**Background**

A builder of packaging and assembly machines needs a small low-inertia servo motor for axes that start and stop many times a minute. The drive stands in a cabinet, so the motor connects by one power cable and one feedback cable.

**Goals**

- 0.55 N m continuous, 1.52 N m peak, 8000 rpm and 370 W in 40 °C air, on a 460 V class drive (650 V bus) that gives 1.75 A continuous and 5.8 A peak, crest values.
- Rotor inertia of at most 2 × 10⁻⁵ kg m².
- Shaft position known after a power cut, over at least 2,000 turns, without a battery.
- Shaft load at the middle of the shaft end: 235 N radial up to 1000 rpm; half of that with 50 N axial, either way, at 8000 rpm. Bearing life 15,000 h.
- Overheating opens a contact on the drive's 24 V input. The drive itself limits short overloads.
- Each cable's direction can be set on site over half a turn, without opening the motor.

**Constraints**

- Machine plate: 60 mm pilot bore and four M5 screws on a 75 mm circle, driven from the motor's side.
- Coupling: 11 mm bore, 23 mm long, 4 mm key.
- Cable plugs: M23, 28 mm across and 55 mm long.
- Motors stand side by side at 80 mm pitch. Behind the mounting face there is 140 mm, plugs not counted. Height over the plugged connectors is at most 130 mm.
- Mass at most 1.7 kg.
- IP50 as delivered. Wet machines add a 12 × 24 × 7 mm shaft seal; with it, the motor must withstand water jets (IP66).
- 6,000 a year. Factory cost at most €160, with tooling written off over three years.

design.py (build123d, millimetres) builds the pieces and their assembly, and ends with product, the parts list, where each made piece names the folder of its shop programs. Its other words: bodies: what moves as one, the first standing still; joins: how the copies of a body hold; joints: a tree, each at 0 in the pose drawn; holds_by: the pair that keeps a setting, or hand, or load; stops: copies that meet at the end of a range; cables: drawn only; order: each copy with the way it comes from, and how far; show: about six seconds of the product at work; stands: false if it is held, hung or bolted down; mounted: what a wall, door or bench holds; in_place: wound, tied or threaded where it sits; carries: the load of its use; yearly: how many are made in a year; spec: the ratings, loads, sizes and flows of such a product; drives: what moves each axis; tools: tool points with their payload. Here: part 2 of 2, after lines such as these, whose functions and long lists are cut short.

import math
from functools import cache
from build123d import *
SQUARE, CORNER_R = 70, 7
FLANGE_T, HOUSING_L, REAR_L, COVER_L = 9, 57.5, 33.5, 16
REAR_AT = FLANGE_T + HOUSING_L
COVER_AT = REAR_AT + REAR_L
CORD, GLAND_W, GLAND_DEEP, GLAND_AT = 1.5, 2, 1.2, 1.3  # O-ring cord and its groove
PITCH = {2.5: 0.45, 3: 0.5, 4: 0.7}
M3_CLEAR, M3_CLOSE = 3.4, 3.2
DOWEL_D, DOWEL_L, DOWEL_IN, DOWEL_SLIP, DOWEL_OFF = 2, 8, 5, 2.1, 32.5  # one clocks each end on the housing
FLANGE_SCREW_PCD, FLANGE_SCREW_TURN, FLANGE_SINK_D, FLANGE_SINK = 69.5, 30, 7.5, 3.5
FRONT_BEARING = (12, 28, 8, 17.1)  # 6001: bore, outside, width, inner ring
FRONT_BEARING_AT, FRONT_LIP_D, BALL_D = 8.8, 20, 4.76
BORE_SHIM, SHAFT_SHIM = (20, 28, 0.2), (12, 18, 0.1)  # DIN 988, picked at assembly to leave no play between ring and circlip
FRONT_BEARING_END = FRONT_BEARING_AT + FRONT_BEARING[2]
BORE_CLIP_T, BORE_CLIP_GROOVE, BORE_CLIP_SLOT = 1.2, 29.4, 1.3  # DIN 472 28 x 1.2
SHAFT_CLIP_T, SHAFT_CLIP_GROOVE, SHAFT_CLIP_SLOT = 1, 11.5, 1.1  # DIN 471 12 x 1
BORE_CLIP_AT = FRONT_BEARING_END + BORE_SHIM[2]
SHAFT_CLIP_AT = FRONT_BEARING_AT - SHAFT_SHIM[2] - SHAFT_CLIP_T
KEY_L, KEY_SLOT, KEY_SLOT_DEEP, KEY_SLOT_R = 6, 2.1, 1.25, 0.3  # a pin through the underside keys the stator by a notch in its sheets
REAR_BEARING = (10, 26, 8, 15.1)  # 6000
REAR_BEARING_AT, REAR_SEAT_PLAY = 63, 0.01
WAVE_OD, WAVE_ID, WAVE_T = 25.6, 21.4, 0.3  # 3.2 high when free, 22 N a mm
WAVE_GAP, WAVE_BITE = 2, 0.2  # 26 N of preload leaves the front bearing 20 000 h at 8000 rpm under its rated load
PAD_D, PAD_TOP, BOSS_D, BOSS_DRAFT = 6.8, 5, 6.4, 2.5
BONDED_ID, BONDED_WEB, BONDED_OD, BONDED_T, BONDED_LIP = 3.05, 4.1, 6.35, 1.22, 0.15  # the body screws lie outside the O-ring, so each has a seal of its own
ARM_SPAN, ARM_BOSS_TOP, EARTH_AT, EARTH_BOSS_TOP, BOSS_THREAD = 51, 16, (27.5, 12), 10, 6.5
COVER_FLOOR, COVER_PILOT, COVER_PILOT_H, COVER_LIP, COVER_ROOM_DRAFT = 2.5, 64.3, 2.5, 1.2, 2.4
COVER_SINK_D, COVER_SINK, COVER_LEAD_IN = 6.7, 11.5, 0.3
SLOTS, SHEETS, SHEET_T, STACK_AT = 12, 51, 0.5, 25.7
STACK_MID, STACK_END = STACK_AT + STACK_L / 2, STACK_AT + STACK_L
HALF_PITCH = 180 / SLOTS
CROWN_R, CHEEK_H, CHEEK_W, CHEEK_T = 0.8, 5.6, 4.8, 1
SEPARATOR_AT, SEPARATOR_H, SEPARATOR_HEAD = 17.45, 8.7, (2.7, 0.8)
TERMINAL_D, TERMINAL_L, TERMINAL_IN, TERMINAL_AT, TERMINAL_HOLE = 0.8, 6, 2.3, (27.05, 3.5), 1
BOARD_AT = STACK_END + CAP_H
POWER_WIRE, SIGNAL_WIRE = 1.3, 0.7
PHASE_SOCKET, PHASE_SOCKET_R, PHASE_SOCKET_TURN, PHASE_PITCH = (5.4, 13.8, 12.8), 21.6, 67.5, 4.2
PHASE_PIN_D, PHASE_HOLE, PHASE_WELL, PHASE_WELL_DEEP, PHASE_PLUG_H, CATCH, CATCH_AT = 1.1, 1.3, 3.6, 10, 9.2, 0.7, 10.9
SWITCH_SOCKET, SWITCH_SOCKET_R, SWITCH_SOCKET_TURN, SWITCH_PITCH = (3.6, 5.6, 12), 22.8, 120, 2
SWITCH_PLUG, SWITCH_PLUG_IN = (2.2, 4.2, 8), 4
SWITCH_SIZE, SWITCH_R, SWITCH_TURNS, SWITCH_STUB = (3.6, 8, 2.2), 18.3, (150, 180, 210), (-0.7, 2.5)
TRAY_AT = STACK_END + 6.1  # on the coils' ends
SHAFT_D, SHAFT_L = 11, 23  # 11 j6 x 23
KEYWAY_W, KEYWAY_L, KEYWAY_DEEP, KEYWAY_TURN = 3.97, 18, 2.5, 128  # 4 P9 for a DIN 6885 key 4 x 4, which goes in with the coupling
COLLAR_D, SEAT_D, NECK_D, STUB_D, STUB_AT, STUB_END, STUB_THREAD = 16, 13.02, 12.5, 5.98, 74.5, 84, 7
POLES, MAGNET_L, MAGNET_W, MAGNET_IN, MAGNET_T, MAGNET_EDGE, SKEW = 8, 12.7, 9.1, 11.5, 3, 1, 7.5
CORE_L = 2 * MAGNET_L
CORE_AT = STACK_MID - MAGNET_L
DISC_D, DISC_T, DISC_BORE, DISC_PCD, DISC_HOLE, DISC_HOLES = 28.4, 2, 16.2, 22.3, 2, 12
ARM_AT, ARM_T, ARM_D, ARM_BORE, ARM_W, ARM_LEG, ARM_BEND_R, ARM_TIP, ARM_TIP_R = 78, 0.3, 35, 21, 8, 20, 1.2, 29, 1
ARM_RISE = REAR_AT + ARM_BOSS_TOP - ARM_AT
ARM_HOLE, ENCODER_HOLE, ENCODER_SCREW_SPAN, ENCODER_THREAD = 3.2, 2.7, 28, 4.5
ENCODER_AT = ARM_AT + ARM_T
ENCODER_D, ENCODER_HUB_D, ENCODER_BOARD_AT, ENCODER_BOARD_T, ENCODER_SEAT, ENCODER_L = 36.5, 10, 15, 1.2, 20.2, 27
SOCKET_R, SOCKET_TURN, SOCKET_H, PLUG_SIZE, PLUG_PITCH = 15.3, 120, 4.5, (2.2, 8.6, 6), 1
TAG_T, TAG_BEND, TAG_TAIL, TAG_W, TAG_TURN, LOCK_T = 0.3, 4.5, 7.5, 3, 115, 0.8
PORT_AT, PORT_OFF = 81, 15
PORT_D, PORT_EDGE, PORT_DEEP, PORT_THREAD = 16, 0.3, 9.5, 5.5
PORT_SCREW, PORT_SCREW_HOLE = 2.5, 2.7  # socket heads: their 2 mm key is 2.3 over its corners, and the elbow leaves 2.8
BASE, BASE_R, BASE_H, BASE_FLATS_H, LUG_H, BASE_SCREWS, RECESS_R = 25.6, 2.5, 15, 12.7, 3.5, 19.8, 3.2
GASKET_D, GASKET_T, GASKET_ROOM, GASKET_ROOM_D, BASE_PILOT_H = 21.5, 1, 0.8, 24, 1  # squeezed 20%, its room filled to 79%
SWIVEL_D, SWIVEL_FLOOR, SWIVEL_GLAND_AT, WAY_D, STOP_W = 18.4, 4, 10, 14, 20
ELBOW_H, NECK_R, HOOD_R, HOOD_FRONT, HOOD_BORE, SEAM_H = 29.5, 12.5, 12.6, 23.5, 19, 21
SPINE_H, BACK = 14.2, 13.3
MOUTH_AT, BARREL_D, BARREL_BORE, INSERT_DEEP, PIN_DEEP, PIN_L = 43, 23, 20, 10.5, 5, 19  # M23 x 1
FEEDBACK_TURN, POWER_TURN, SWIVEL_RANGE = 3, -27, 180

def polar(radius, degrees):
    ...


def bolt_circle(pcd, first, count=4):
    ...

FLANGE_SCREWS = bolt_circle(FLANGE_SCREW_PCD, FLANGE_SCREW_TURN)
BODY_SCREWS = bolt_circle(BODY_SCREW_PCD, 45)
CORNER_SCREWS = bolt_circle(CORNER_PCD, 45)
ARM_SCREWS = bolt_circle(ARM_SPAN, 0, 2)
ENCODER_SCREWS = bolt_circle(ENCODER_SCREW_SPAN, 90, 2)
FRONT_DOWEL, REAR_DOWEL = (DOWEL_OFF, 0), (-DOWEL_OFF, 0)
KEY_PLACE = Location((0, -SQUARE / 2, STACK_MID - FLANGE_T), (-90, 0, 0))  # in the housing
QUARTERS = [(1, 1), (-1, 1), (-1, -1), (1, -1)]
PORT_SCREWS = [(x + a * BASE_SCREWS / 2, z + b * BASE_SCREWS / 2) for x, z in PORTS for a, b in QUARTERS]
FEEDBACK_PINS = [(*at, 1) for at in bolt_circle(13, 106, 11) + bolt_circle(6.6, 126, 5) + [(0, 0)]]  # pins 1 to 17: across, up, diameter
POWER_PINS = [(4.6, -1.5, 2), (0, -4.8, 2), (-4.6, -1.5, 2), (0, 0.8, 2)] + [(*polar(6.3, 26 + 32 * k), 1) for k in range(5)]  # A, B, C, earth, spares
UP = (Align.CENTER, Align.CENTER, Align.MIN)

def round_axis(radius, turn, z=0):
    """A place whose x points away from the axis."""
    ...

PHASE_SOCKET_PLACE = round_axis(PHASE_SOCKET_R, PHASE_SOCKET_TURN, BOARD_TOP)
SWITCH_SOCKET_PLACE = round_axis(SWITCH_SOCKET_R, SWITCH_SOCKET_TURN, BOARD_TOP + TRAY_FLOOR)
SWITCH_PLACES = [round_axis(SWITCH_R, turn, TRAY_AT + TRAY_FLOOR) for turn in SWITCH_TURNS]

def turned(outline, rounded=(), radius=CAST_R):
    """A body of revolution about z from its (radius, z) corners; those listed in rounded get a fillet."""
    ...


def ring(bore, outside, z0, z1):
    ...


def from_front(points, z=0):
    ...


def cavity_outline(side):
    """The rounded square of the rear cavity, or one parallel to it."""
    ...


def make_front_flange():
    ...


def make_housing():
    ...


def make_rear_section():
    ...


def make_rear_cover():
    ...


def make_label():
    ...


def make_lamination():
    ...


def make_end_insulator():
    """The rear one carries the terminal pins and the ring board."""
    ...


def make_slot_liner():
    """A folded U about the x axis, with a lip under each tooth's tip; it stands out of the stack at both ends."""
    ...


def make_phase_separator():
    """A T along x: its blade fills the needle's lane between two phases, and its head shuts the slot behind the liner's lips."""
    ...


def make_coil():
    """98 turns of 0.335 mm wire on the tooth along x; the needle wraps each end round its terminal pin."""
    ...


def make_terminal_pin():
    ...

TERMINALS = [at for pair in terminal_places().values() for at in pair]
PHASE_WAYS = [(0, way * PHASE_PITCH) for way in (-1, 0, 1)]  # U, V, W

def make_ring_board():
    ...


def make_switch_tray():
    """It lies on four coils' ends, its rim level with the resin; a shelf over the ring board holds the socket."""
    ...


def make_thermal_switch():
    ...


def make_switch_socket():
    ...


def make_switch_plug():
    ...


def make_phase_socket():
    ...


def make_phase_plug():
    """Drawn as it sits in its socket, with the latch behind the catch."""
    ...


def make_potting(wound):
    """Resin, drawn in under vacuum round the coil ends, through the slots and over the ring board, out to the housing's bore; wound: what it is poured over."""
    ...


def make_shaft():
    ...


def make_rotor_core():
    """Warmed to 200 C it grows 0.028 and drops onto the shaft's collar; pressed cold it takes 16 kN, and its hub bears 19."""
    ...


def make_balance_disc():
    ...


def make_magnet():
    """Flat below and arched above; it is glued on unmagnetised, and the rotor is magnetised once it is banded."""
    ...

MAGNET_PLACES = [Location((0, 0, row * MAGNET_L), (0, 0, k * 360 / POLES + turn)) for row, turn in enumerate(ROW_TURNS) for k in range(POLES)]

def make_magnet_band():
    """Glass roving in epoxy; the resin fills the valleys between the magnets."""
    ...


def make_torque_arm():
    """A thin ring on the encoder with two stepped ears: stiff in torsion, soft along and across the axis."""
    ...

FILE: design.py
def make_encoder_body():
    r, hub = ENCODER_D / 2, ENCODER_HUB_D / 2 + 0.03
    with BuildPart() as body:
        add(turned([(hub, -1.5), (9, -1.5), (9, 1), (r, 1), (r, ENCODER_BOARD_AT), (r - 1.25, ENCODER_BOARD_AT), (r - 1.25, 5.5), (9, 5.5), (9, 10), (hub, 10)]))
        with Locations(*ENCODER_SCREWS):
            Cylinder(3, 1, align=UP)
        with from_front(ENCODER_SCREWS):
            Hole(2.5 / 2, ENCODER_THREAD)
    return body.part


def make_encoder_shaft():
    """A blind hollow shaft with the code disc."""
    hub, floor = ENCODER_HUB_D / 2, STUB_END - ENCODER_AT
    with BuildPart() as shaft:
        add(turned([(3.3, -2.5), (hub + 1.5, -2.5), (hub + 1.5, -1.55), (hub, -1.55), (hub, 10.05), (7, 10.05), (7, 12), (15, 12), (15, 13), (hub, 13), (hub, ENCODER_SEAT),
                    (M3_CLEAR / 2, ENCODER_SEAT), (M3_CLEAR / 2, floor), (3, floor), (3, -2.2)]))
    return shaft.part


def socket_place(z):
    return round_axis(SOCKET_R, SOCKET_TURN, z)


def make_encoder_board():
    top = ENCODER_BOARD_AT + ENCODER_BOARD_T
    with BuildPart() as board:
        add(ring(ENCODER_HUB_D + 1, ENCODER_D, ENCODER_BOARD_AT, top))
        with Locations((0, 0, top)):
            with PolarLocations(SOCKET_R, 5, SOCKET_TURN + 60, 300):
                Box(3.2, 5, 1.2, align=UP)  # line driver, controller, memory, regulator, amplifier
        with Locations((11.5, 0, ENCODER_BOARD_AT - 1.3)):
            Box(5, 6, 1.3, align=UP)  # the optical chip, over the code disc
        with Locations(socket_place(top)):
            Box(PLUG_SIZE[0] + 1.2, PLUG_SIZE[1] + 1.2, SOCKET_H, align=UP)
        with Locations(socket_place(top + 1)):
            Box(PLUG_SIZE[0] - 0.04, PLUG_SIZE[1] - 0.04, SOCKET_H, align=UP, mode=Mode.SUBTRACT)
            with Locations((PLUG_SIZE[0] / 2, 0)):
                Box(2, 2.1, SOCKET_H, align=UP, mode=Mode.SUBTRACT)  # keyway
    return board.part


def make_encoder_cap():
    top = ENCODER_BOARD_AT + ENCODER_BOARD_T
    with BuildPart() as cap:
        add(turned([(12, top), (13, top), (13, ENCODER_L), (3.5, ENCODER_L), (3.5, ENCODER_L - 1), (12, ENCODER_L - 1)], (2,)))
    return cap.part


def make_encoder_plug():
    with BuildPart() as plug:
        Box(*PLUG_SIZE, align=UP)
        with Locations((PLUG_SIZE[0] / 2, 0)):
            Box(1.2, 2, PLUG_SIZE[2], align=UP)  # key
    return plug.part


# ======== Connectors, bought units: a base, and an elbow that swivels in it
def make_connector_base():
    bore = SWIVEL_D / 2 + 0.05
    with BuildPart() as base:
        with BuildSketch():
            RectangleRounded(BASE, BASE, BASE_R)
        extrude(amount=BASE_FLATS_H)
        Cylinder(BASE / 2 - 0.1, BASE_H, align=UP)
        with BuildSketch(Plane.XY.offset(LUG_H)):
            with Locations(*[(a * (BASE_SCREWS / 2 + 2), b * (BASE_SCREWS / 2 + 2)) for a, b in QUARTERS]):
                RectangleRounded(2 * RECESS_R + 4, 2 * RECESS_R + 4, RECESS_R)
        extrude(amount=BASE_H, mode=Mode.SUBTRACT)
        with GridLocations(BASE_SCREWS, BASE_SCREWS, 2, 2):
            Hole(PORT_SCREW_HOLE / 2)
        with Locations((0, 0, BASE_FLATS_H - 1)):
            with PolarLocations(BASE / 2, 2, 90):
                Box(1, 10, 0.8, mode=Mode.SUBTRACT)  # a slit in two opposite sides
        add(ring(PORT_D - 0.2, GASKET_ROOM_D, 0, GASKET_ROOM), mode=Mode.SUBTRACT)
        add(ring(WAY_D, PORT_D - 0.2, -BASE_PILOT_H, 0))  # pilot
        # the swivel's bore holds the neck's collar; an arc slot in its floor ends the travel
        add(turned([(0, -2), (WAY_D / 2, -2), (WAY_D / 2, SWIVEL_FLOOR), (bore + 0.6, SWIVEL_FLOOR), (bore + 0.6, SWIVEL_FLOOR + 2.1), (bore, SWIVEL_FLOOR + 2.1), (bore, BASE_H), (0, BASE_H)]), mode=Mode.SUBTRACT)
        with BuildSketch(Plane.XZ.rotated((0, 0, -STOP_W / 2))):
            with Locations((WAY_D / 2 - 1, SWIVEL_FLOOR - 1.7)):
                Rectangle(bore - WAY_D / 2 + 1, 2, align=(Align.MIN, Align.MIN))
        revolve(axis=Axis.Z, revolution_arc=SWIVEL_RANGE + STOP_W, mode=Mode.SUBTRACT)
    return base.part


def spine(plane, rows):
    """The flat ridge along a leg of the elbow, lofted through rows of (along, top half-width, root half-width, root height, top height)."""
    with BuildPart() as ridge:
        for along, top, root, low, high in rows:
            with BuildSketch(plane.offset(along)) as section:
                Polygon((-root, low), (root, low), (top, high), (-top, high), align=None)
                fillet(section.vertices().group_by(Axis.Y)[-1], 1)
        loft(ruled=True)
    return ridge.part


def above_seam():
    """All that lies on the hood's side of the seam, which runs level and then up the mitre."""
    with BuildPart() as side:
        with BuildSketch(Plane.XZ):
            Polygon((-MOUTH_AT, SEAM_H), (SEAM_H - ELBOW_H, SEAM_H), (BASE, ELBOW_H + BASE), (-MOUTH_AT, ELBOW_H + BASE), align=None)
        extrude(amount=BASE, both=True)
    return side.part


BARREL_PLANE = Plane(origin=(0, 0, ELBOW_H), x_dir=(0, 1, 0), z_dir=(1, 0, 0))
HOOD_SPINE = [(0.5 - HOOD_FRONT, 3.5, 5, 10.5, SPINE_H), (-2, 4.5, 6.5, 9.5, SPINE_H), (BACK, 6.8, 11, 4, SPINE_H)]


def wire_way():
    with BuildPart() as way:
        with BuildSketch(BARREL_PLANE.offset(-HOOD_FRONT)):
            Circle(HOOD_BORE / 2)
        extrude(amount=HOOD_FRONT + WAY_D / 2 + 0.5)
        Cylinder(WAY_D / 2, ELBOW_H, align=UP)
    return way.part


def make_connector_hood():
    with BuildPart() as hood:
        with BuildSketch(BARREL_PLANE.offset(-HOOD_FRONT)):
            Circle(HOOD_R)
        extrude(amount=HOOD_FRONT + BACK)
        # fine grooves run along both sides
        with BuildSketch(BARREL_PLANE.offset(1 - HOOD_FRONT)):
            with Locations(*[polar(HOOD_R + 0.1, 90 + side * turn) for side in (-1, 1) for turn in (32, 42, 52, 74)]):
                Circle(0.4)
        extrude(amount=HOOD_FRONT + 2, mode=Mode.SUBTRACT)
        add(spine(BARREL_PLANE, HOOD_SPINE))
        # the upper grooves sweep up the ridge's flanks at their ends
        with BuildSketch(Plane.XZ):
            with Locations(*[Location((x, ELBOW_H + up), 35) for x, up in ((1.5, 12.3), (4.5, 11.3))]):
                SlotOverall(4, 0.6)
        sweeps = extrude(amount=HOOD_R, both=True, mode=Mode.PRIVATE)
        add(sweeps - spine(BARREL_PLANE, [(along, top - 0.3, root - 0.3, low, high) for along, top, root, low, high in HOOD_SPINE]), mode=Mode.SUBTRACT)
        add(above_seam(), mode=Mode.INTERSECT)
        with Locations(*[Location((4.5, side * 10.6, ELBOW_H + 5.6), (0, -45, 0)) for side in (-1, 1)]):
            Box(3.5, 2, 1.2)  # the lid's catches, at the mitre
        add(wire_way(), mode=Mode.SUBTRACT)
        with Locations(*[(-12.5, side * (HOOD_R + 0.4), ELBOW_H - 2) for side in (-1, 1)]):
            Box(5, 2, 12, mode=Mode.SUBTRACT)  # marking flats
        with Locations((-3, 0, ELBOW_H + SPINE_H)):
            Box(0.6, BASE, 0.8, mode=Mode.SUBTRACT)  # the lid's cross seam
        with Locations((1.5, 0, ELBOW_H + SPINE_H)):
            Cylinder(2, 0.6, mode=Mode.SUBTRACT)
        with Locations((3.5 - HOOD_FRONT, 0, ELBOW_H + SPINE_H)):
            Cylinder(1, 0.8, mode=Mode.SUBTRACT)  # dimple
        with Locations((BACK, 0, ELBOW_H + SPINE_H)):
            Box(7, 6, 1.6, mode=Mode.SUBTRACT)  # the hinge's notch
    return hood.part


def make_connector_neck():
    spigot, groove = SWIVEL_D / 2, SWIVEL_D / 2 + 0.05 - GLAND_DEEP
    upright = Plane(origin=(0, 0, 0), x_dir=(0, -1, 0), z_dir=(0, 0, 1))
    with BuildPart() as neck:
        add(turned([(0, SWIVEL_FLOOR + 0.05), (spigot + 0.6, SWIVEL_FLOOR + 0.05), (spigot + 0.6, SWIVEL_FLOOR + 2.05), (spigot, SWIVEL_FLOOR + 2.05), (spigot, SWIVEL_GLAND_AT),
                    (groove, SWIVEL_GLAND_AT), (groove, SWIVEL_GLAND_AT + GLAND_W), (spigot, SWIVEL_GLAND_AT + GLAND_W), (spigot, BASE_H + 0.05), (NECK_R - 0.3, BASE_H + 0.05),
                    (NECK_R, BASE_H + 0.4), (NECK_R, ELBOW_H + SPINE_H), (0, ELBOW_H + SPINE_H)]))
        add(spine(upright, [(SEAM_H, 5.5, 8.5, 7, BACK), (ELBOW_H + SPINE_H, 6.8, 11, 4, BACK)]))
        with BuildSketch(BARREL_PLANE.offset(-HOOD_FRONT)):
            Circle(NECK_R - 0.1)
        extrude(amount=HOOD_FRONT)
        add(above_seam(), mode=Mode.SUBTRACT)
        add(wire_way(), mode=Mode.SUBTRACT)
        with BuildSketch(Plane.XZ.rotated((0, 0, -STOP_W / 2))):
            with Locations((WAY_D / 2 + 0.1, SWIVEL_FLOOR - 1.5)):
                Rectangle(spigot - WAY_D / 2 - 0.2, 2, align=(Align.MIN, Align.MIN))
        revolve(axis=Axis.Z, revolution_arc=STOP_W)  # stop lug
    return neck.part


def thread_ridges(start, turns):
    """The crests of M23 x 1, drawn as rings."""
    crest, root = BARREL_D / 2, BARREL_D / 2 - 0.55
    return [corner for k in range(turns) for corner in ((root, start + k + 0.1), (crest, start + k + 0.42), (crest, start + k + 0.58), (root, start + k + 0.9))]


def barrel(outside, flats, flats_end, marks=()):
    """Along z from its mouth; flats break the thread for a quick-lock plug, and marks are the flats that carry a sighting line."""
    length, bore = MOUTH_AT - HOOD_FRONT, BARREL_BORE / 2
    with BuildPart() as shell:
        add(turned([(bore + 0.3, 0), *outside, (HOOD_BORE / 2, length), (HOOD_BORE / 2, length + 3), (bore - 2, length + 3), (bore - 2, length - 3), (bore, length - 3), (bore, 0.3)]))
        with Locations(*[Location((*polar(BARREL_D / 2 + 0.4, turn), 0), (0, 0, turn)) for turn in flats]):
            Box(2, BARREL_D, flats_end, align=UP, mode=Mode.SUBTRACT)
        for turn in marks:
            with Locations(round_axis(BARREL_D / 2 - 0.6, turn, flats_end / 2)):
                Box(0.5, 0.6, flats_end / 2, mode=Mode.SUBTRACT)
    return shell.part


def make_feedback_barrel():
    length = MOUTH_AT - HOOD_FRONT
    return barrel([(10.8, 0), (11.2, 0.4), (11.2, 1.6), *thread_ridges(2, 11), (11.4, 13.4), (11.4, 14.2), (11, 14.6), (11.2, 15.4), (13.4, 17.6), (13.6, 19.1), (13.2, length)], (45, 135, 188, -8, 270), 14.4, (188, -8))


def make_power_barrel():
    length = MOUTH_AT - HOOD_FRONT
    return barrel([(10.6, 0), (11, 0.4), *thread_ridges(5, 9), (10.6, 14.3), (10.6, 15.2), *thread_ridges(15.3, 2), (11.6, 18), (11.8, 18.8), (11.8, length)], (45, 135, 270), 17.6)


def insert(pins):
    length = MOUTH_AT - HOOD_FRONT
    with BuildPart() as body:
        add(turned([(0, INSERT_DEEP), (BARREL_BORE / 2, INSERT_DEEP), (BARREL_BORE / 2, length - 3), (BARREL_BORE / 2 - 2, length - 3), (BARREL_BORE / 2 - 2, length + 2), (0, length + 2)]))
        for x, y, d in pins:
            with Locations((x, y)):
                Hole(d / 2)
    return body.part


def contacts(pins):
    with BuildPart() as body:
        for x, y, d in pins:
            with Locations((x, y)):
                add(turned([(0, PIN_DEEP), (d / 2, PIN_DEEP), (d / 2, PIN_DEEP + PIN_L), (0, PIN_DEEP + PIN_L)], (1,), 0.4 * d))
    return body.part


def make_feedback_insert():
    return insert(FEEDBACK_PINS)


def make_power_insert():
    return insert(POWER_PINS)


def make_feedback_contacts():
    return contacts(FEEDBACK_PINS)


def make_power_contacts():
    return contacts(POWER_PINS)


def make_connector_gasket():
    with BuildPart() as gasket:
        Cylinder(GASKET_D / 2, GASKET_T, align=UP)
        Hole(PORT_D / 2)
    return gasket.part


# ======== Standard parts
def make_socket_screw(d, length):
    """ISO 4762."""
    head, key = {2.5: (4.5, 2), 3: (5.5, 2.5)}[d]
    with BuildPart() as screw:
        add(turned([(0, -length), (0.38 * d, -length), (d / 2, 0.12 * d - length), (d / 2, 0), (head / 2, 0), (head / 2, 0.9 * d), (head / 2 - 0.25, d), (0, d)]))
        with BuildSketch(Plane.XY.offset(d)):
            RegularPolygon(key / 2, 6, major_radius=False)
        extrude(amount=-0.55 * d, mode=Mode.SUBTRACT)
    return screw.part


def make_pan_screw(d, length):
    """ISO 7045."""
    head, high = {2.5: (5, 2.1), 3: (5.6, 2.4)}[d]
    with BuildPart() as screw:
        add(turned([(0, -length), (0.38 * d, -length), (d / 2, 0.12 * d - length), (d / 2, 0), (head / 2, 0), (head / 2, high), (0, high)], (5,), 0.55 * high))
        with BuildSketch(Plane.XY.offset(high)):
            Rectangle(d, 0.22 * d)
            Rectangle(0.22 * d, d)
        extrude(amount=-0.55 * high, mode=Mode.SUBTRACT)
    return screw.part


def make_shim(bore, outside, thick):
    return ring(bore, outside, 0, thick)


def make_dowel(length):
    with BuildPart() as dowel:
        Cylinder(DOWEL_D / 2, length, align=UP)
        chamfer(dowel.edges().filter_by(GeomType.CIRCLE), 0.2)
    return dowel.part


def make_inner_ring(bore, outside, width, shoulder):
    with BuildPart() as inner:
        add(ring(bore, shoulder, 0, width))
        with Locations((0, 0, width / 2)):
            Torus((bore + outside) / 4, BALL_D / 2 + 0.01, mode=Mode.SUBTRACT)
    return inner.part


def make_outer_ring(bore, outside, width, shoulder):
    """With its shields; the row of balls is drawn as a ring."""
    with BuildPart() as outer:
        add(ring(shoulder + 0.2, outside, 0.3, width - 0.3))
        add(ring(outside - 0.32 * (outside - bore), outside, 0, width))
        with Locations((0, 0, width / 2)):
            Torus((bore + outside) / 4, BALL_D / 2)
    return outer.part


def make_o_ring(bore):
    with BuildPart() as o_ring:
        Torus((bore + CORD) / 2, CORD / 2)
    return o_ring.part


def make_cover_o_ring():
    """A round O-ring as it lies on the cover's pilot."""
    path = cavity_outline(COVER_PILOT + CORD + 0.1).wire()
    with BuildPart() as o_ring:
        with BuildSketch(Plane(path @ 0, z_dir=path % 0)):
            Circle(CORD / 2)
        sweep(path=path)
    return o_ring.part


def make_wave_washer():
    wave = (WAVE_GAP + WAVE_BITE - WAVE_T) / 2
    rim = lambda d: Edge.make_spline([(*polar(d / 2, turn), wave + wave * math.cos(math.radians(3 * turn))) for turn in range(0, 360, 10)], periodic=True)
    with BuildPart() as washer:
        extrude(Face.make_surface_from_curves(rim(WAVE_ID), rim(WAVE_OD)), amount=WAVE_T, dir=(0, 0, 1))
    return washer.part


def make_bonded_seal_ring():
    return ring(BONDED_WEB, BONDED_OD, 0, BONDED_T)


def make_bonded_seal_lip():
    bore, web = BONDED_ID / 2, BONDED_WEB / 2
    ridge = (bore + web) / 2
    return turned([(bore, 0.3 * BONDED_T), (ridge - 0.1, -BONDED_LIP), (ridge, -BONDED_LIP), (web, 0),
                   (web, BONDED_T), (ridge, BONDED_T + BONDED_LIP), (ridge - 0.1, BONDED_T + BONDED_LIP), (bore, 0.7 * BONDED_T)])


def make_lock_washer():
    """DIN 127 B, pressed flat."""
    with BuildPart() as washer:
        add(ring(3.6, 6.2, 0, LOCK_T))
        with Locations(Location((3.1, 0, LOCK_T / 2), (30, 0, 0))):
            Box(3.1, 0.25, 4 * LOCK_T, mode=Mode.SUBTRACT)
    return washer.part


def make_bore_circlip():
    outer, lug, width, eye, gap = BORE_CLIP_GROOVE / 2, 4.8, 2.9, 2, 5.4
    reach, across = outer - lug + eye, gap / 2 + eye
    turn = math.asin(across / reach)
    with BuildPart() as clip:
        with BuildSketch() as flat:
            Circle(outer + width)
            with Locations((0, -0.2 * width)):
                Circle(outer - 0.8 * width, mode=Mode.SUBTRACT)
            with Locations(Location((0, 0, 0), (0, 0, math.degrees(turn))) * Location((-gap / 4, -outer))):
                Rectangle(2 * eye + gap / 2, 2 * lug)
            mirror(about=Plane.YZ)
            Circle(outer, mode=Mode.INTERSECT)
            Rectangle(gap, 2 * outer, align=(Align.CENTER, Align.MAX), mode=Mode.SUBTRACT)
            fillet(flat.vertices(), 0.2 * width)
            with Locations(*[(side * across, -reach * math.cos(turn)) for side in (-1, 1)]):
                Circle(eye / 2, mode=Mode.SUBTRACT)
        extrude(amount=BORE_CLIP_T)
    return clip.part


def make_shaft_circlip():
    inner, lug, width, eye, lug_w, gap = SHAFT_CLIP_GROOVE / 2, 3.3, 1.8, 1.7, 3.4, 3.3
    across = (gap + lug_w) / 2
    with BuildPart() as clip:
        with BuildSketch() as flat:
            with Locations((0, 0.2 * width)):
                Circle(inner + 0.8 * width)
            with Locations((-across, -0.6 * inner), (across, -0.6 * inner)):
                Rectangle(lug_w, inner + lug, align=(Align.CENTER, Align.MAX))
            Circle(inner + lug, mode=Mode.INTERSECT)
            Circle(inner, mode=Mode.SUBTRACT)
            Rectangle(gap, inner + 2 * lug, align=(Align.CENTER, Align.MAX), mode=Mode.SUBTRACT)
            fillet(flat.vertices(), 0.15 * width)
            with Locations(*[(side * across, -math.sqrt((inner + lug - eye) ** 2 - across**2)) for side in (-1, 1)]):
                Circle(eye / 2, mode=Mode.SUBTRACT)
        extrude(amount=SHAFT_CLIP_T)
    return clip.part


def make_earth_tag():
    with BuildPart() as tag:
        Cylinder(2.75, TAG_T, align=UP)
        Box(TAG_BEND, TAG_W, TAG_T, align=(Align.MIN, Align.CENTER, Align.MIN))
        Hole(1.6)
        with BuildSketch(Plane.YZ.offset(TAG_BEND - TAG_T / 2)) as tail:
            Rectangle(TAG_W, TAG_TAIL, align=(Align.CENTER, Align.MIN))
            fillet(tail.vertices().group_by(Axis.Y)[-1], 0.49 * TAG_W)
            with Locations((0, TAG_TAIL - TAG_W / 2)):
                Circle(0.7, mode=Mode.SUBTRACT)
        extrude(amount=TAG_T)
    return tag.part


# ======== Places in the product
AXIS = Location((0, 0, SQUARE / 2)) * Location(Plane.YZ)
FLIP = Location((0, 0, 0), (180, 0, 0))


def on_axis(along, at=(0, 0), turn=0):
    return AXIS * Location((*at, along), (0, 0, turn))


def on_rotor(along):
    return on_axis(along, turn=KEYWAY_TURN)


def on_port(side, turn=0, up=0):
    """side: -1 for feedback, 1 for power."""
    return Location((PORT_AT, side * PORT_OFF, SQUARE + up), (0, 0, turn))


FEEDBACK_HEAD, POWER_HEAD = on_port(-1, FEEDBACK_TURN), on_port(1, POWER_TURN)
AT_MOUTH = Location(BARREL_PLANE.offset(-MOUTH_AT))
INSULATOR_PLACES = [Location((0, 0, STACK_AT)) * FLIP, Location((0, 0, STACK_END))]
COIL_PLACES = [Location((0, 0, STACK_MID), (0, 0, k * 360 / SLOTS)) for k in range(SLOTS)]
LINER_PLACES = [place * Location((0, 0, 0), (0, 0, HALF_PITCH)) for place in COIL_PLACES]
SEPARATOR_PLACES = [place * Location(Plane(origin=(SEPARATOR_AT, 0, 0), x_dir=(0, 0, 1), z_dir=(1, 0, 0))) for place in LINER_PLACES]
TERMINAL_PLACES = [Location((*at, STACK_END + CHEEK_H - TERMINAL_IN)) for at in TERMINALS]
BOARD_PLACE, TRAY_PLACE = Location((0, 0, BOARD_AT)), Location((0, 0, TRAY_AT))
SWITCH_PLUG_PLACE = SWITCH_SOCKET_PLACE * Location((0, 0, SWITCH_SOCKET[2] - SWITCH_PLUG_IN))
PLUG_PLACE = on_axis(ENCODER_AT) * socket_place(ENCODER_BOARD_AT + ENCODER_BOARD_T + 1)
TAG_PLACE = on_axis(REAR_AT + EARTH_BOSS_TOP, EARTH_AT, TAG_TURN)

if __name__ == "__main__":
    lamination, insulator, liner, coil, switch = make_lamination(), make_end_insulator(), make_slot_liner(), make_coil(), make_thermal_switch()
    separator, terminal, board, tray, phase_socket = make_phase_separator(), make_terminal_pin(), make_ring_board(), make_switch_tray(), make_phase_socket()
    potted = ((INSULATOR_PLACES, insulator), (LINER_PLACES, liner), (COIL_PLACES, coil), (SEPARATOR_PLACES, separator), (TERMINAL_PLACES, terminal),
              ([BOARD_PLACE], board), ([TRAY_PLACE], tray), ([PHASE_SOCKET_PLACE], phase_socket))
    potting = make_potting([[place * piece for place in places] for places, piece in potted])
    disc, dowel, gasket, swivel_ring = make_balance_disc(), make_dowel(DOWEL_L), make_connector_gasket(), make_o_ring(SWIVEL_D + 0.1 - 2 * GLAND_DEEP)
    seal_ring, seal_lip, base, neck, hood = make_bonded_seal_ring(), make_bonded_seal_lip(), make_connector_base(), make_connector_neck(), make_connector_hood()
    m3x12, m3x20, m25x8, pan3x6, pan25x4 = make_socket_screw(3, 12), make_socket_screw(3, 20), make_socket_screw(PORT_SCREW, 8), make_pan_screw(3, 6), make_pan_screw(2.5, 4)
    assembly = Compound(children=[
        on_axis(FLANGE_T) * make_housing(),  # Housing-1
        on_axis(0) * make_front_flange(),  # Front flange-1
        on_axis(REAR_AT) * make_rear_section(),  # Rear section-1
        on_axis(COVER_AT) * make_rear_cover(),  # Rear cover-1
        *[on_axis(STACK_AT + k * SHEET_T) * lamination for k in range(SHEETS)],  # Lamination
        *[AXIS * place * insulator for place in INSULATOR_PLACES],  # End insulator
        *[AXIS * place * liner for place in LINER_PLACES],  # Slot liner
        *[AXIS * place * coil for place in COIL_PLACES],  # Coil
        *[AXIS * place * separator for place in SEPARATOR_PLACES],  # Phase separator
        *[AXIS * place * terminal for place in TERMINAL_PLACES],  # Terminal pin
        AXIS * BOARD_PLACE * board,  # Ring board-1
        AXIS * PHASE_SOCKET_PLACE * phase_socket,  # Phase socket-1
        AXIS * PHASE_SOCKET_PLACE * make_phase_plug(),  # Phase plug-1
        AXIS * TRAY_PLACE * tray,  # Switch tray-1
        *[AXIS * place * switch for place in SWITCH_PLACES],  # Thermal switch
        AXIS * SWITCH_SOCKET_PLACE * make_switch_socket(),  # Switch socket-1
        AXIS * SWITCH_PLUG_PLACE * make_switch_plug(),  # Switch plug-1
        on_axis(FLANGE_T) * KEY_PLACE * make_dowel(KEY_L),  # Stator key-1
        AXIS * potting,  # Potting-1
        on_rotor(0) * make_shaft(),  # Shaft-1
        on_rotor(CORE_AT) * make_rotor_core(),  # Rotor core-1
        *[on_rotor(along) * disc for along in (CORE_AT - DISC_T, CORE_AT + CORE_L)],  # Balance disc
        *[on_rotor(CORE_AT) * place * make_magnet() for place in MAGNET_PLACES],  # Magnet
        on_rotor(CORE_AT) * make_magnet_band(),  # Magnet band-1
        on_axis(FRONT_BEARING_AT) * make_inner_ring(*FRONT_BEARING),  # Front bearing inner-1
        on_axis(FRONT_BEARING_AT) * make_outer_ring(*FRONT_BEARING),  # Front bearing outer-1
        on_axis(REAR_BEARING_AT) * make_inner_ring(*REAR_BEARING),  # Rear bearing inner-1
        on_axis(REAR_BEARING_AT) * make_outer_ring(*REAR_BEARING),  # Rear bearing outer-1
        on_axis(FRONT_BEARING_END) * make_shim(*BORE_SHIM),  # Bore shim-1
        on_axis(BORE_CLIP_AT) * make_bore_circlip(),  # Bore circlip-1
        on_axis(SHAFT_CLIP_AT + SHAFT_CLIP_T) * make_shim(*SHAFT_SHIM),  # Shaft shim-1
        on_axis(SHAFT_CLIP_AT) * make_shaft_circlip(),  # Shaft circlip-1
        on_axis(REAR_BEARING_AT + REAR_BEARING[2]) * make_wave_washer(),  # Wave washer-1
        on_axis(FLANGE_T + GLAND_AT + GLAND_W / 2) * make_o_ring(55),  # Front O-ring-1
        on_axis(REAR_AT - GLAND_AT - GLAND_W / 2) * make_o_ring(57),  # Rear O-ring-1
        on_axis(COVER_AT - GLAND_DEEP / 2) * make_cover_o_ring(),  # Cover O-ring-1
        *[on_axis(along, at) * dowel for along, at in ((FLANGE_T + DOWEL_IN - DOWEL_L, FRONT_DOWEL), (REAR_AT - DOWEL_IN, REAR_DOWEL))],  # Dowel
        *[on_axis(FLANGE_SINK, at) * FLIP * m3x12 for at in FLANGE_SCREWS],  # Flange screw
        *[on_axis(REAR_AT + PAD_TOP, at) * seal_ring for at in BODY_SCREWS],  # Bonded seal ring
        *[on_axis(REAR_AT + PAD_TOP, at) * seal_lip for at in BODY_SCREWS],  # Bonded seal lip
        *[on_axis(REAR_AT + PAD_TOP + BONDED_T, at) * m3x12 for at in BODY_SCREWS],  # Body screw
        *[on_axis(COVER_AT + COVER_L - COVER_SINK, at) * m3x12 for at in CORNER_SCREWS],  # Cover screw
        on_axis(ARM_AT) * make_torque_arm(),  # Torque arm-1
        *[on_axis(ARM_AT + ARM_RISE + ARM_T, at) * pan3x6 for at in ARM_SCREWS],  # Torque arm screw
        *[on_axis(ARM_AT, at) * FLIP * pan25x4 for at in ENCODER_SCREWS],  # Encoder screw
        on_axis(ENCODER_AT) * make_encoder_body(),  # Encoder body-1
        on_axis(ENCODER_AT) * make_encoder_shaft(),  # Encoder shaft-1
        on_axis(ENCODER_AT) * make_encoder_board(),  # Encoder board-1
        on_axis(ENCODER_AT) * make_encoder_cap(),  # Encoder cap-1
        on_axis(ENCODER_AT + ENCODER_SEAT) * m3x20,  # Central screw-1
        PLUG_PLACE * make_encoder_plug(),  # Encoder plug-1
        TAG_PLACE * make_earth_tag(),  # Earth tag-1
        TAG_PLACE * Location((0, 0, TAG_T)) * make_lock_washer(),  # Lock washer-1
        TAG_PLACE * Location((0, 0, TAG_T + LOCK_T)) * pan3x6,  # Earth screw-1
        *[on_port(side, up=(GASKET_ROOM - GASKET_T) / 2) * gasket for side in (-1, 1)],  # Connector gasket
        *[Location((REAR_AT + z, x, SQUARE + LUG_H)) * m25x8 for x, z in PORT_SCREWS],  # Connector screw
        on_port(-1) * base,  # Feedback base-1
        on_port(-1, up=SWIVEL_GLAND_AT + GLAND_W / 2) * swivel_ring,  # Feedback swivel seal-1
        FEEDBACK_HEAD * neck,  # Feedback neck-1
        FEEDBACK_HEAD * hood,  # Feedback hood-1

        FEEDBACK_HEAD * AT_MOUTH * make_feedback_barrel(),  # Feedback barrel-1
        FEEDBACK_HEAD * AT_MOUTH * make_feedback_insert(),  # Feedback insert-1
        FEEDBACK_HEAD * AT_MOUTH * make_feedback_contacts(),  # Feedback contacts-1
        on_port(1, -SWIVEL_RANGE) * base,  # Power base-1
        on_port(1, up=SWIVEL_GLAND_AT + GLAND_W / 2) * swivel_ring,  # Power swivel seal-1
        POWER_HEAD * neck,  # Power neck-1
        POWER_HEAD * hood,  # Power hood-1
        POWER_HEAD * AT_MOUTH * make_power_barrel(),  # Power barrel-1
        POWER_HEAD * AT_MOUTH * make_power_insert(),  # Power insert-1
        POWER_HEAD * AT_MOUTH * make_power_contacts(),  # Power contacts-1
        Location((REAR_AT + REAR_L / 2, SQUARE / 2, SQUARE / 2), (-90, 0, 0)) * make_label(),  # Label-1
    ])


def copies(name, count):
    return [f"{name}-{k + 1}" for k in range(count)]


def made(folder, material, finish, **more):
    return {"folder": folder, "material": material, "finish": finish, **more}


def bought(name, material, finish, grams, **more):
    return {"bought": name, "material": material, "finish": finish, "grams": grams, **more}


BLACK = "black paint"
ENCODER = "multi-turn absolute encoder 36 mm, 128 sin/cos periods, 4096 turns, RS-485, 9 V 60 mA, blind hollow shaft 6 mm"
BONDED_SEAL = "bonded seal for 3 mm screws, 3.05 x 6.35 x 1.22, FKM"
CONNECTORS = {"Feedback": "M23 angled rotatable receptacle, 17 pins, 125 V 7 A", "Power": "M23 angled rotatable receptacle, 9 pins, 630 V 28 A"}


def connector_pieces(kind):
    name = CONNECTORS[kind]
    return {f"{kind} base": bought(name, "zinc", BLACK, 18), f"{kind} swivel seal": bought(name, "rubber FKM", "black rubber", 0.2),
            f"{kind} neck": bought(name, "zinc", BLACK, 20), f"{kind} hood": bought(name, "zinc", BLACK, 20),
            f"{kind} barrel": bought(name, "brass, nickel plated", "nickel", 11), f"{kind} insert": bought(name, "PBT-GF30 V0", "#4a4f2c plastic", 3),
            f"{kind} contacts": bought(name, "brass, gold plated", "gold", 2.5)}


def head(kind):
    return [f"{kind} {part}-1" for part in ("neck", "hood", "barrel", "insert", "contacts")]


def connector(kind):
    return [f"{kind} base-1", f"{kind} swivel seal-1", *head(kind)]


def put(names, way, travel):
    return {"put": [names] if isinstance(names, str) else names, "from": way, "travel": travel}


def world(place, point=(0, 0, 0)):
    return [round(v, 2) for v in (place * Location(point)).position]


FRONT, REAR, TOP, DOWN = [-1, 0, 0], [1, 0, 0], [0, 0, 1], [0, 0, -1]
LAMINATIONS, COILS, LINERS, MAGNETS = copies("Lamination", SHEETS), copies("Coil", SLOTS), copies("Slot liner", SLOTS), copies("Magnet", 2 * POLES)
SEPARATORS, PINS, SWITCHES = copies("Phase separator", SLOTS), copies("Terminal pin", 2 * SLOTS), copies("Thermal switch", len(SWITCH_TURNS))

THREAD_LOCKED = {"Housing-1": copies("Flange screw", 4) + copies("Body screw", 4), "Shaft-1": ["Central screw-1"], "Encoder body-1": copies("Encoder screw", 2),
                 "Rear section-1": copies("Cover screw", 4) + copies("Connector screw", 8) + copies("Torque arm screw", 2)}


def lead(kind, pin, d, finish, onward):
    """From a pin's crimp round the elbow, down the swivel and through the port, then onward through (point, direction) pairs in the frame."""
    place, pins = (FEEDBACK_HEAD, FEEDBACK_PINS) if kind == "feedback" else (POWER_HEAD, POWER_PINS)
    across, up, _ = pins[pin - 1]
    start = world(place * AT_MOUTH, (across, up, PIN_DEEP + PIN_L))
    inward = heading(place, (1, 0, 0))
    in_turn = sorted(WIRED[kind], key=lambda k: math.atan2(pins[k - 1][1], pins[k - 1][0]))
    bundled = bolt_circle(d / math.sin(math.pi / len(in_turn)), -180, len(in_turn))[in_turn.index(pin)]
    through = [[f"{kind} head", start, inward], [f"{kind} head", world(place, (up / 2, across / 2, BASE_H + 2)), DOWN], ["frame", world(place, (*bundled[::-1], -2 * BASE_PILOT_H)), DOWN]]
    return {"d": d, "finish": f"{finish} plastic", "through": through + [["frame", point, direction] for point, direction in onward]}


def heading(place, way):
    return world(Location((0, 0, 0), place.orientation), way)


def looped(lane, place, way, top):
    """Back along a lane under the port, and round in a half turn that is the lead's slack, into one way of a stator plug."""
    end = (place * Location((*way, top))).position
    across, turn_at = Vector(end.X - lane[0], end.Y - lane[1]), PORT_AT + 8
    crest = Vector(*lane, turn_at + across.length / 2) + across / 2
    return [(world(AXIS, (*lane, turn_at)), REAR), (world(AXIS, crest), heading(AXIS, across.normalized())), (world(AXIS, (end.X, end.Y, turn_at)), FRONT), (world(AXIS, end), FRONT)]


def in_tray(*points):
    """A lead of the thermal switches' chain, through (place, point, direction) rows."""
    return {"d": SIGNAL_WIRE, "finish": "orange plastic", "through": [["frame", world(AXIS * place, point), heading(AXIS * place, way)] for place, point, way in points]}


def stub(k, side):
    return SWITCH_PLACES[k], (SWITCH_STUB[0], side * SWITCH_STUB[1], SWITCH_SIZE[2] + 0.5), (0, 1, 0)


def socket_foot(side):
    return SWITCH_SOCKET_PLACE, (-SWITCH_SOCKET[0] / 2, side * SWITCH_PITCH / 2, SIGNAL_WIRE / 2), (-1, 0, 0)


def to_plug(way):
    """Back along the encoder, and round into one way of its plug."""
    across, top, out = (way - 3.5) * PLUG_PITCH, PLUG_SIZE[2], 7
    side = heading(PLUG_PLACE, (-1, 0, 0))
    return [(world(PLUG_PLACE, (out, across, top - 6)), REAR), (world(PLUG_PLACE, (out, across, top + 1)), REAR), (world(PLUG_PLACE, (out / 2, across, top + 1 + out / 2)), side),
            (world(PLUG_PLACE, (0, across, top + 1)), FRONT), (world(PLUG_PLACE, (0, across, top)), FRONT)]


# Rails, all from the servo drive in its cabinet, which also holds the stop circuit:
#   phases U, V, W: 460 V class, 1.75 A continuous and 5.8 A peak; power pins A, B, C, 0.5 mm2 PTFE leads, phase plug and socket, ring board, four coils in series to the star point
#   earth: power pin D, 0.5 mm2 lead, tag under its own screw on the rear section
#   encoder: 9 V, 60 mA on feedback pins 11 and 12; sine on 1 and 2, cosine on 3 and 4, RS-485 on 5 and 6; eight wires to its plug
#   thermal switches: the drive's 24 V, 10 mA input, on feedback pins 13 and 14; switch plug and socket, three switches in series, one a phase.
#     They open at 130 C, 50 K under the class H insulation; short overloads, which no switch can follow, are ended by the drive's current-time limit.
# Both connectors come wired: their plugs and the earth tag pass the ports, and are plugged in from the rear.
ENCODER_WIRES = {11: "red", 12: "blue", 1: "white", 2: "brown", 3: "pink", 4: "black", 5: "grey", 6: "purple"}
WIRED = {"power": (1, 2, 3, 4), "feedback": (*ENCODER_WIRES, 13, 14)}
PHASE_LANES, SWITCH_LANES = [(17.6, 24.6), (15.4, 24.8), (13.2, 25)], [(-13.8, 26), (-16, 25.4)]
CABLES = [
    *[lead("power", pin, POWER_WIRE, finish, looped(lane, PHASE_SOCKET_PLACE, way, PHASE_SOCKET[2] + PHASE_PLUG_H))
      for pin, finish, lane, way in zip((1, 2, 3), ("brown", "black", "blue"), PHASE_LANES, PHASE_WAYS)],
    lead("power", 4, POWER_WIRE, "green", [(world(TAG_PLACE, (TAG_BEND + TAG_T, 0, TAG_TAIL - TAG_W / 2)), heading(TAG_PLACE, (-1, 0, 0)))]),
    *[lead("feedback", pin, SIGNAL_WIRE, finish, to_plug(way)) for way, (pin, finish) in enumerate(ENCODER_WIRES.items())],
    *[lead("feedback", pin, SIGNAL_WIRE, "orange", looped(lane, SWITCH_PLUG_PLACE, (0, side * SWITCH_PITCH / 2), SWITCH_PLUG[2])) for pin, lane, side in zip((13, 14), SWITCH_LANES, (-1, 1))],
    in_tray(socket_foot(-1), stub(0, -1)),
    *[in_tray(stub(k, 1), stub(k + 1, -1)) for k in range(2)],
    in_tray(socket_foot(1), *[(place, (0.9, along, SWITCH_SIZE[2] + 0.5), (0, 1, 0)) for place, along in zip(SWITCH_PLACES, (0, 0, -SWITCH_STUB[1]))], stub(2, 1)),
]

product = {
    "name": "Low-inertia servo motor, 70 mm frame",
    "yearly": 6000,
    "pieces": {
        "Housing": made("housing", "aluminium 6063-T6", BLACK),
        "Front flange": made("front_flange", "aluminium A380", "aluminium"),  # its face is bare and its rim painted black
        "Rear section": made("rear_section", "aluminium A380", BLACK),
        "Rear cover": made("rear_cover", "aluminium A380", BLACK),
        "Lamination": made("lamination", "electrical steel M400-50A", "steel"),
        "End insulator": made("end_insulator", "PPS-GF40", "#d8c9a0 plastic"),
        "Slot liner": made("slot_liner", "card", "#efe6c8 plastic", flexible=True),  # aramid paper of class H (180 C)
        "Phase separator": made("phase_separator", "PPS-GF40", "#d8c9a0 plastic"),
        "Switch tray": made("switch_tray", "PPS-GF40", "#d8c9a0 plastic"),
        "Ring board": made("ring_board", "FR4", "green"),
        "Shaft": made("shaft", "alloy steel 42CrMo4", "bright steel"),
        "Rotor core": made("rotor_core", "free-cutting steel 11SMnPb30", "steel"),
        "Balance disc": made("balance_disc", "aluminium 5052-H32", "aluminium"),
        "Torque arm": made("torque_arm", "stainless spring steel 301", "stainless steel", flexible=True),
        "Connector gasket": made("connector_gasket", "rubber NBR", "black rubber"),
        "Label": made("label", "PET", "white plastic"),
        "Coil": bought("enamelled copper wire 0.335 mm, grade 2, class H, 8 m wound as 98 turns", "copper", "copper", 6.5),
        "Terminal pin": bought("solder terminal pin 0.8 x 6, barbed, for coil formers", "phosphor bronze, tinned", "tinned", 0.03),
        "Phase socket": bought("keyed pin header, upright, 3 ways, 4.2 mm pitch, 600 V 9 A, 150 C", "PA46, tinned brass pins", "black plastic", 1.4),
        "Phase plug": bought("keyed crimp plug with latch, 3 ways, 4.2 mm pitch, 600 V 9 A, 150 C", "PA46", "white plastic", 1.5),
        "Switch socket": bought("keyed crimp socket, 2 ways, 2 mm pitch, 250 V 2 A, 150 C", "PA46", "black plastic", 0.3),
        "Switch plug": bought("keyed crimp plug, 2 ways, 2 mm pitch, 250 V 2 A, 150 C", "PA46", "white plastic", 0.15),
        "Potting": bought("filled epoxy potting resin, class H", "epoxy resin", "#b5651d plastic", 45),  # with what soaks into the coils
        "Thermal switch": bought("miniature winding thermal switch 130 C, opens when hot, 250 V 2 A, sleeve tested at 2.5 kV", "steel in a polyimide sleeve", "#c98a2b plastic", 0.3),
        "Magnet": bought("loaf magnet NdFeB N42SH, 12.7 x 9.1 x 3, nickel plated", "neodymium magnet", "nickel", 2.1),
        "Magnet band": bought("glass cord, wound wet with epoxy resin, 0.2 mm thick", "glass cord in epoxy resin", "#c9c27a plastic", 3.2),
        "Front bearing inner": {"bought": "BEARING 6001"},
        "Front bearing outer": {"bought": "BEARING 6001"},
        "Rear bearing inner": {"bought": "BEARING 6000"},
        "Rear bearing outer": {"bought": "BEARING 6000"},
        "Bore circlip": bought("bore circlip DIN 472 28 x 1.2, groove 29.4 x 1.3", "spring steel", "blackened spring steel", 1.8),
        "Shaft circlip": bought("shaft circlip DIN 471 12 x 1, groove 11.5 x 1.1", "spring steel", "blackened spring steel", 0.5),
        "Bore shim": bought("shim ring 20 x 28 x 0.2, steel, DIN 988", "steel strip, cold rolled", "steel", 0.47),
        "Shaft shim": bought("shim ring 12 x 18 x 0.1, steel, DIN 988", "steel strip, cold rolled", "steel", 0.11),
        "Wave washer": bought("wave spring washer for bearing 6000, 25.6 x 21.4 x 0.3, 40 N", "spring steel", "bright steel", 0.37, flexible=True),
        "Front O-ring": {"bought": "ORING 55x1.5"},
        "Rear O-ring": {"bought": "ORING 57x1.5"},
        "Cover O-ring": bought("O-ring 70 x 1.5, NBR 70", "rubber NBR", "black rubber", 0.5),
        "Bonded seal ring": bought(BONDED_SEAL, "zinc steel", "zinc steel", 0.18),
        "Bonded seal lip": bought(BONDED_SEAL, "rubber FKM", "black rubber", 0.01),
        "Dowel": {"bought": "ISO2338 2x8"},
        "Stator key": {"bought": "ISO2338 2x6"},
        "Flange screw": {"bought": "ISO4762 M3x12", "finish": "zinc steel"},
        "Body screw": {"bought": "ISO4762 M3x12"},
        "Cover screw": {"bought": "ISO4762 M3x12", "finish": "blackened steel"},
        "Central screw": {"bought": "ISO4762 M3x20"},
        "Torque arm screw": {"bought": "ISO7045 M3x6"},
        "Earth screw": {"bought": "ISO7045 M3x6"},
        "Encoder screw": {"bought": "ISO7045 M2.5x4"},
        "Connector screw": {"bought": "ISO4762 M2.5x8", "finish": "blackened steel"},
        "Lock washer": bought("spring lock washer M3, DIN 127 B, 3.1 x 6.2 x 0.8", "zinc steel", "zinc steel", 0.11),
        "Earth tag": bought("solder tag M3, tail bent up 90 deg", "brass, tinned", "tinned", 0.1),
        "Encoder body": bought(ENCODER, "aluminium", "aluminium", 36, threads=[{"male": False, "d": 2.5, "pitch": PITCH[2.5], "from": [*at, 0], "to": [*at, ENCODER_THREAD]} for at in ENCODER_SCREWS]),
        "Encoder shaft": bought(ENCODER, "stainless steel, glass code disc", "stainless steel", 15),
        "Encoder board": bought(ENCODER, "FR4", "green", 7),
        "Encoder cap": bought(ENCODER, "PBT-GF30", "black plastic", 12),
        "Encoder plug": bought("keyed crimp plug, 8 ways, 1 mm pitch, 50 V 1 A", "PA66", "white plastic", 0.2),
        **connector_pieces("Feedback"),
        **connector_pieces("Power"),
    },
    "bodies": {
        "frame": ["Housing-1"],
        "rotor": ["Shaft-1", "Rotor core-1", *copies("Balance disc", 2), *MAGNETS, "Magnet band-1", "Front bearing inner-1", "Rear bearing inner-1", "Shaft shim-1", "Shaft circlip-1", "Encoder shaft-1", "Central screw-1"],
        "feedback head": head("Feedback"),
        "power head": head("Power"),
    },
    "joins": [
        *[[a, b, "glue"] for a, b in zip(LAMINATIONS, LAMINATIONS[1:])],  # baking varnish
        *[[sheet, "Housing-1", "glue"] for sheet in LAMINATIONS],  # epoxy cured hot, so that the warm housing doesn't pull on it
        *[[name, "Potting-1", "glue"] for name in ["Housing-1", "Switch tray-1", "Ring board-1", *copies("End insulator", 2), *LINERS, *COILS, *SEPARATORS]],
        *[[name, "End insulator-2", "press"] for name in PINS],
        *[[name, COILS[k // 2], "solder"] for k, name in enumerate(PINS)],
        *[[name, "Ring board-1", "solder"] for name in [*PINS, "Phase socket-1"]],
        *[[name, "Switch tray-1", "glue"] for name in [*SWITCHES, "Switch socket-1"]],  # heat-conducting epoxy
        ["Phase plug-1", "Phase socket-1", "snap"],
        ["Switch plug-1", "Switch socket-1", "press"],  # a friction latch
        ["Rotor core-1", "Shaft-1", "press"],
        *[[name, "Rotor core-1", "glue"] for name in copies("Balance disc", 2)],
        *[[name, "Rotor core-1", "glue"] for name in MAGNETS],
        *[[name, "Magnet band-1", "glue"] for name in MAGNETS],
        ["Bore circlip-1", "Front flange-1", "snap"],  # both circlips are sprung in with pliers
        ["Shaft circlip-1", "Shaft-1", "snap"],
        ["Front bearing outer-1", "Front flange-1", "glue"],  # retaining compound
        ["Front bearing inner-1", "Shaft-1", "press"],
        ["Rear bearing inner-1", "Shaft-1", "press"],
        *[[name, "Housing-1", "press"] for name in [*copies("Dowel", 2), "Stator key-1"]],
        ["Encoder plug-1", "Encoder board-1", "press"],  # a friction latch
        ["Label-1", "Rear section-1", "glue"],
        *[[name, part, "glue"] for part, names in THREAD_LOCKED.items() for name in names],  # medium-strength thread locker
    ],
    "joints": [
        {"name": "shaft", "type": "hinge", "on": "frame", "moves": "rotor", "at": world(on_axis(STACK_MID)), "axis": REAR},
        {"name": "feedback swivel", "type": "hinge", "on": "frame", "moves": "feedback head", "at": world(on_port(-1, up=SWIVEL_GLAND_AT)), "axis": TOP,
         "range": [-FEEDBACK_TURN, SWIVEL_RANGE - FEEDBACK_TURN], "holds_by": ["Feedback swivel seal-1", "Feedback neck-1"]},
        {"name": "power swivel", "type": "hinge", "on": "frame", "moves": "power head", "at": world(on_port(1, up=SWIVEL_GLAND_AT)), "axis": TOP,
         "range": [-SWIVEL_RANGE - POWER_TURN, -POWER_TURN], "holds_by": ["Power swivel seal-1", "Power neck-1"]},
    ],
    "stops": [
        *[{"joint": "feedback swivel", "at": at, "between": ["Feedback neck-1", "Feedback base-1"]} for at in (-FEEDBACK_TURN, SWIVEL_RANGE - FEEDBACK_TURN)],
        *[{"joint": "power swivel", "at": at, "between": ["Power neck-1", "Power base-1"]} for at in (-SWIVEL_RANGE - POWER_TURN, -POWER_TURN)],
    ],
    "drives": [{"joint": "shaft", "by": ["Coil-1", "Magnet-1"], "rated": 0.55, "peak": 1.52, "speed": 48000, "brake": False}],
    "tools": [{"on": "Shaft-1", "at": world(on_axis(-SHAFT_L / 2)), "payload_kg": 24}],  # 235 N across the shaft at 1000 rpm, half of it at 8000
    "cables": CABLES,
    "order": [
        put("Housing-1", TOP, 80),
        put("Stator key-1", DOWN, 10),
        {"group": "stator", "steps": [
            *[put(sheet, REAR, 10) for sheet in LAMINATIONS],
            put(LINERS, REAR, 35),
            put("End insulator-1", FRONT, 15),
            put("End insulator-2", REAR, 15),
            put(PINS, REAR, 10),
            {"put": COILS, "in_place": "wound"},
            put(SEPARATORS, REAR, 45),
            {"group": "board", "steps": [put("Ring board-1", REAR, 10), put("Phase socket-1", REAR, 10)]},
            put("@board", REAR, 15),
            {"group": "switches", "steps": [put("Switch tray-1", REAR, 10), put(SWITCHES, REAR, 10), put("Switch socket-1", REAR, 10)]},
            put("@switches", REAR, 20),
        ]},
        put("@stator", REAR, 60),
        {"put": ["Potting-1"], "in_place": "poured"},
        put("Dowel-1", FRONT, 15),
        put("Dowel-2", REAR, 15),
        {"group": "rear end", "steps": [put("Rear section-1", REAR, 10), put("Rear O-ring-1", FRONT, 15), put("Wave washer-1", FRONT, 20)]},
        put("@rear end", REAR, 30),
        *[put([f"Bonded seal ring-{k}", f"Bonded seal lip-{k}"], REAR, 35) for k in range(1, 5)],
        put(copies("Body screw", 4), REAR, 50),
        {"group": "front end", "steps": [
            put("Front flange-1", FRONT, 10),
            put("Front O-ring-1", REAR, 15),
            put(["Front bearing inner-1", "Front bearing outer-1"], REAR, 20),
            put("Bore shim-1", REAR, 15),
            put("Bore circlip-1", REAR, 15),
            {"group": "rotor", "steps": [
                put("Shaft-1", REAR, 10),
                put("Rotor core-1", REAR, 70),
                put(MAGNETS[:POLES], FRONT, 65),
                put(MAGNETS[POLES:], REAR, 50),
                put("Balance disc-1", FRONT, 55),
                put("Balance disc-2", REAR, 40),
                {"put": ["Magnet band-1"], "in_place": "wound"},
                put(["Rear bearing inner-1", "Rear bearing outer-1"], REAR, 30),
            ]},
            put("@rotor", REAR, 50),
            put("Shaft shim-1", FRONT, 35),
            put("Shaft circlip-1", FRONT, 35),
        ]},
        put("@front end", FRONT, 95),
        put(copies("Flange screw", 4), FRONT, 25),
        put(copies("Connector gasket", 2), TOP, 15),
        put(connector("Feedback"), TOP, 25),
        put(connector("Power"), TOP, 50),
        # each screw is set into its corner pocket from the side; with the head turned away from it, at an end of its travel, a straight key passes the elbow
        *[{"put": [name], "path": [[0, 0, 8.5], [12 * b, 0, 0]]} for name, (a, b) in zip(copies("Connector screw", 8), 2 * QUARTERS)],
        put("Phase plug-1", REAR, 35),
        put("Switch plug-1", REAR, 35),
        put("Earth tag-1", REAR, 30),
        put("Lock washer-1", REAR, 30),
        put("Earth screw-1", REAR, 35),
        {"group": "encoder", "steps": [
            put(["Encoder body-1", "Encoder shaft-1", "Encoder board-1", "Encoder cap-1"], REAR, 10),
            put("Torque arm-1", FRONT, 15),
            put(copies("Encoder screw", 2), FRONT, 15),
        ]},
        put("@encoder", REAR, 35),
        put("Central screw-1", REAR, 35),
        put(copies("Torque arm screw", 2), REAR, 35),
        put("Encoder plug-1", REAR, 15),
        {"group": "cover", "steps": [put("Rear cover-1", REAR, 10), put("Cover O-ring-1", FRONT, 10)]},
        put("@cover", REAR, 25),
        put(copies("Cover screw", 4), REAR, 30),
        put("Label-1", [0, 1, 0], 15),
    ],
    "show": [
        {"move": {"feedback swivel": 90, "power swivel": -63}, "seconds": 1},
        {"move": {"shaft": 1080}, "seconds": 2},
        {"move": {"shaft": 900}, "seconds": 0.6},
        {"move": {"shaft": 0}, "seconds": 1.6},
        {"move": {"feedback swivel": 0, "power swivel": 0}, "seconds": 1},
    ],
    "stands": False,
    "mounted": ["Front flange-1"],
    "carries": [{"on": ["Shaft-1"], "newtons": 235}],
    "spec": {"grams": 1360, "size": [139, None, 114], "volts": 460, "watts": 370, "ip": 50, "mates": [["Front flange-1", "PCD 75"]],
             "loads": [{"joint": "shaft", "newton_metres": 1.52}, {"on": "Shaft-1", "newtons": 235, "way": REAR}]},
}
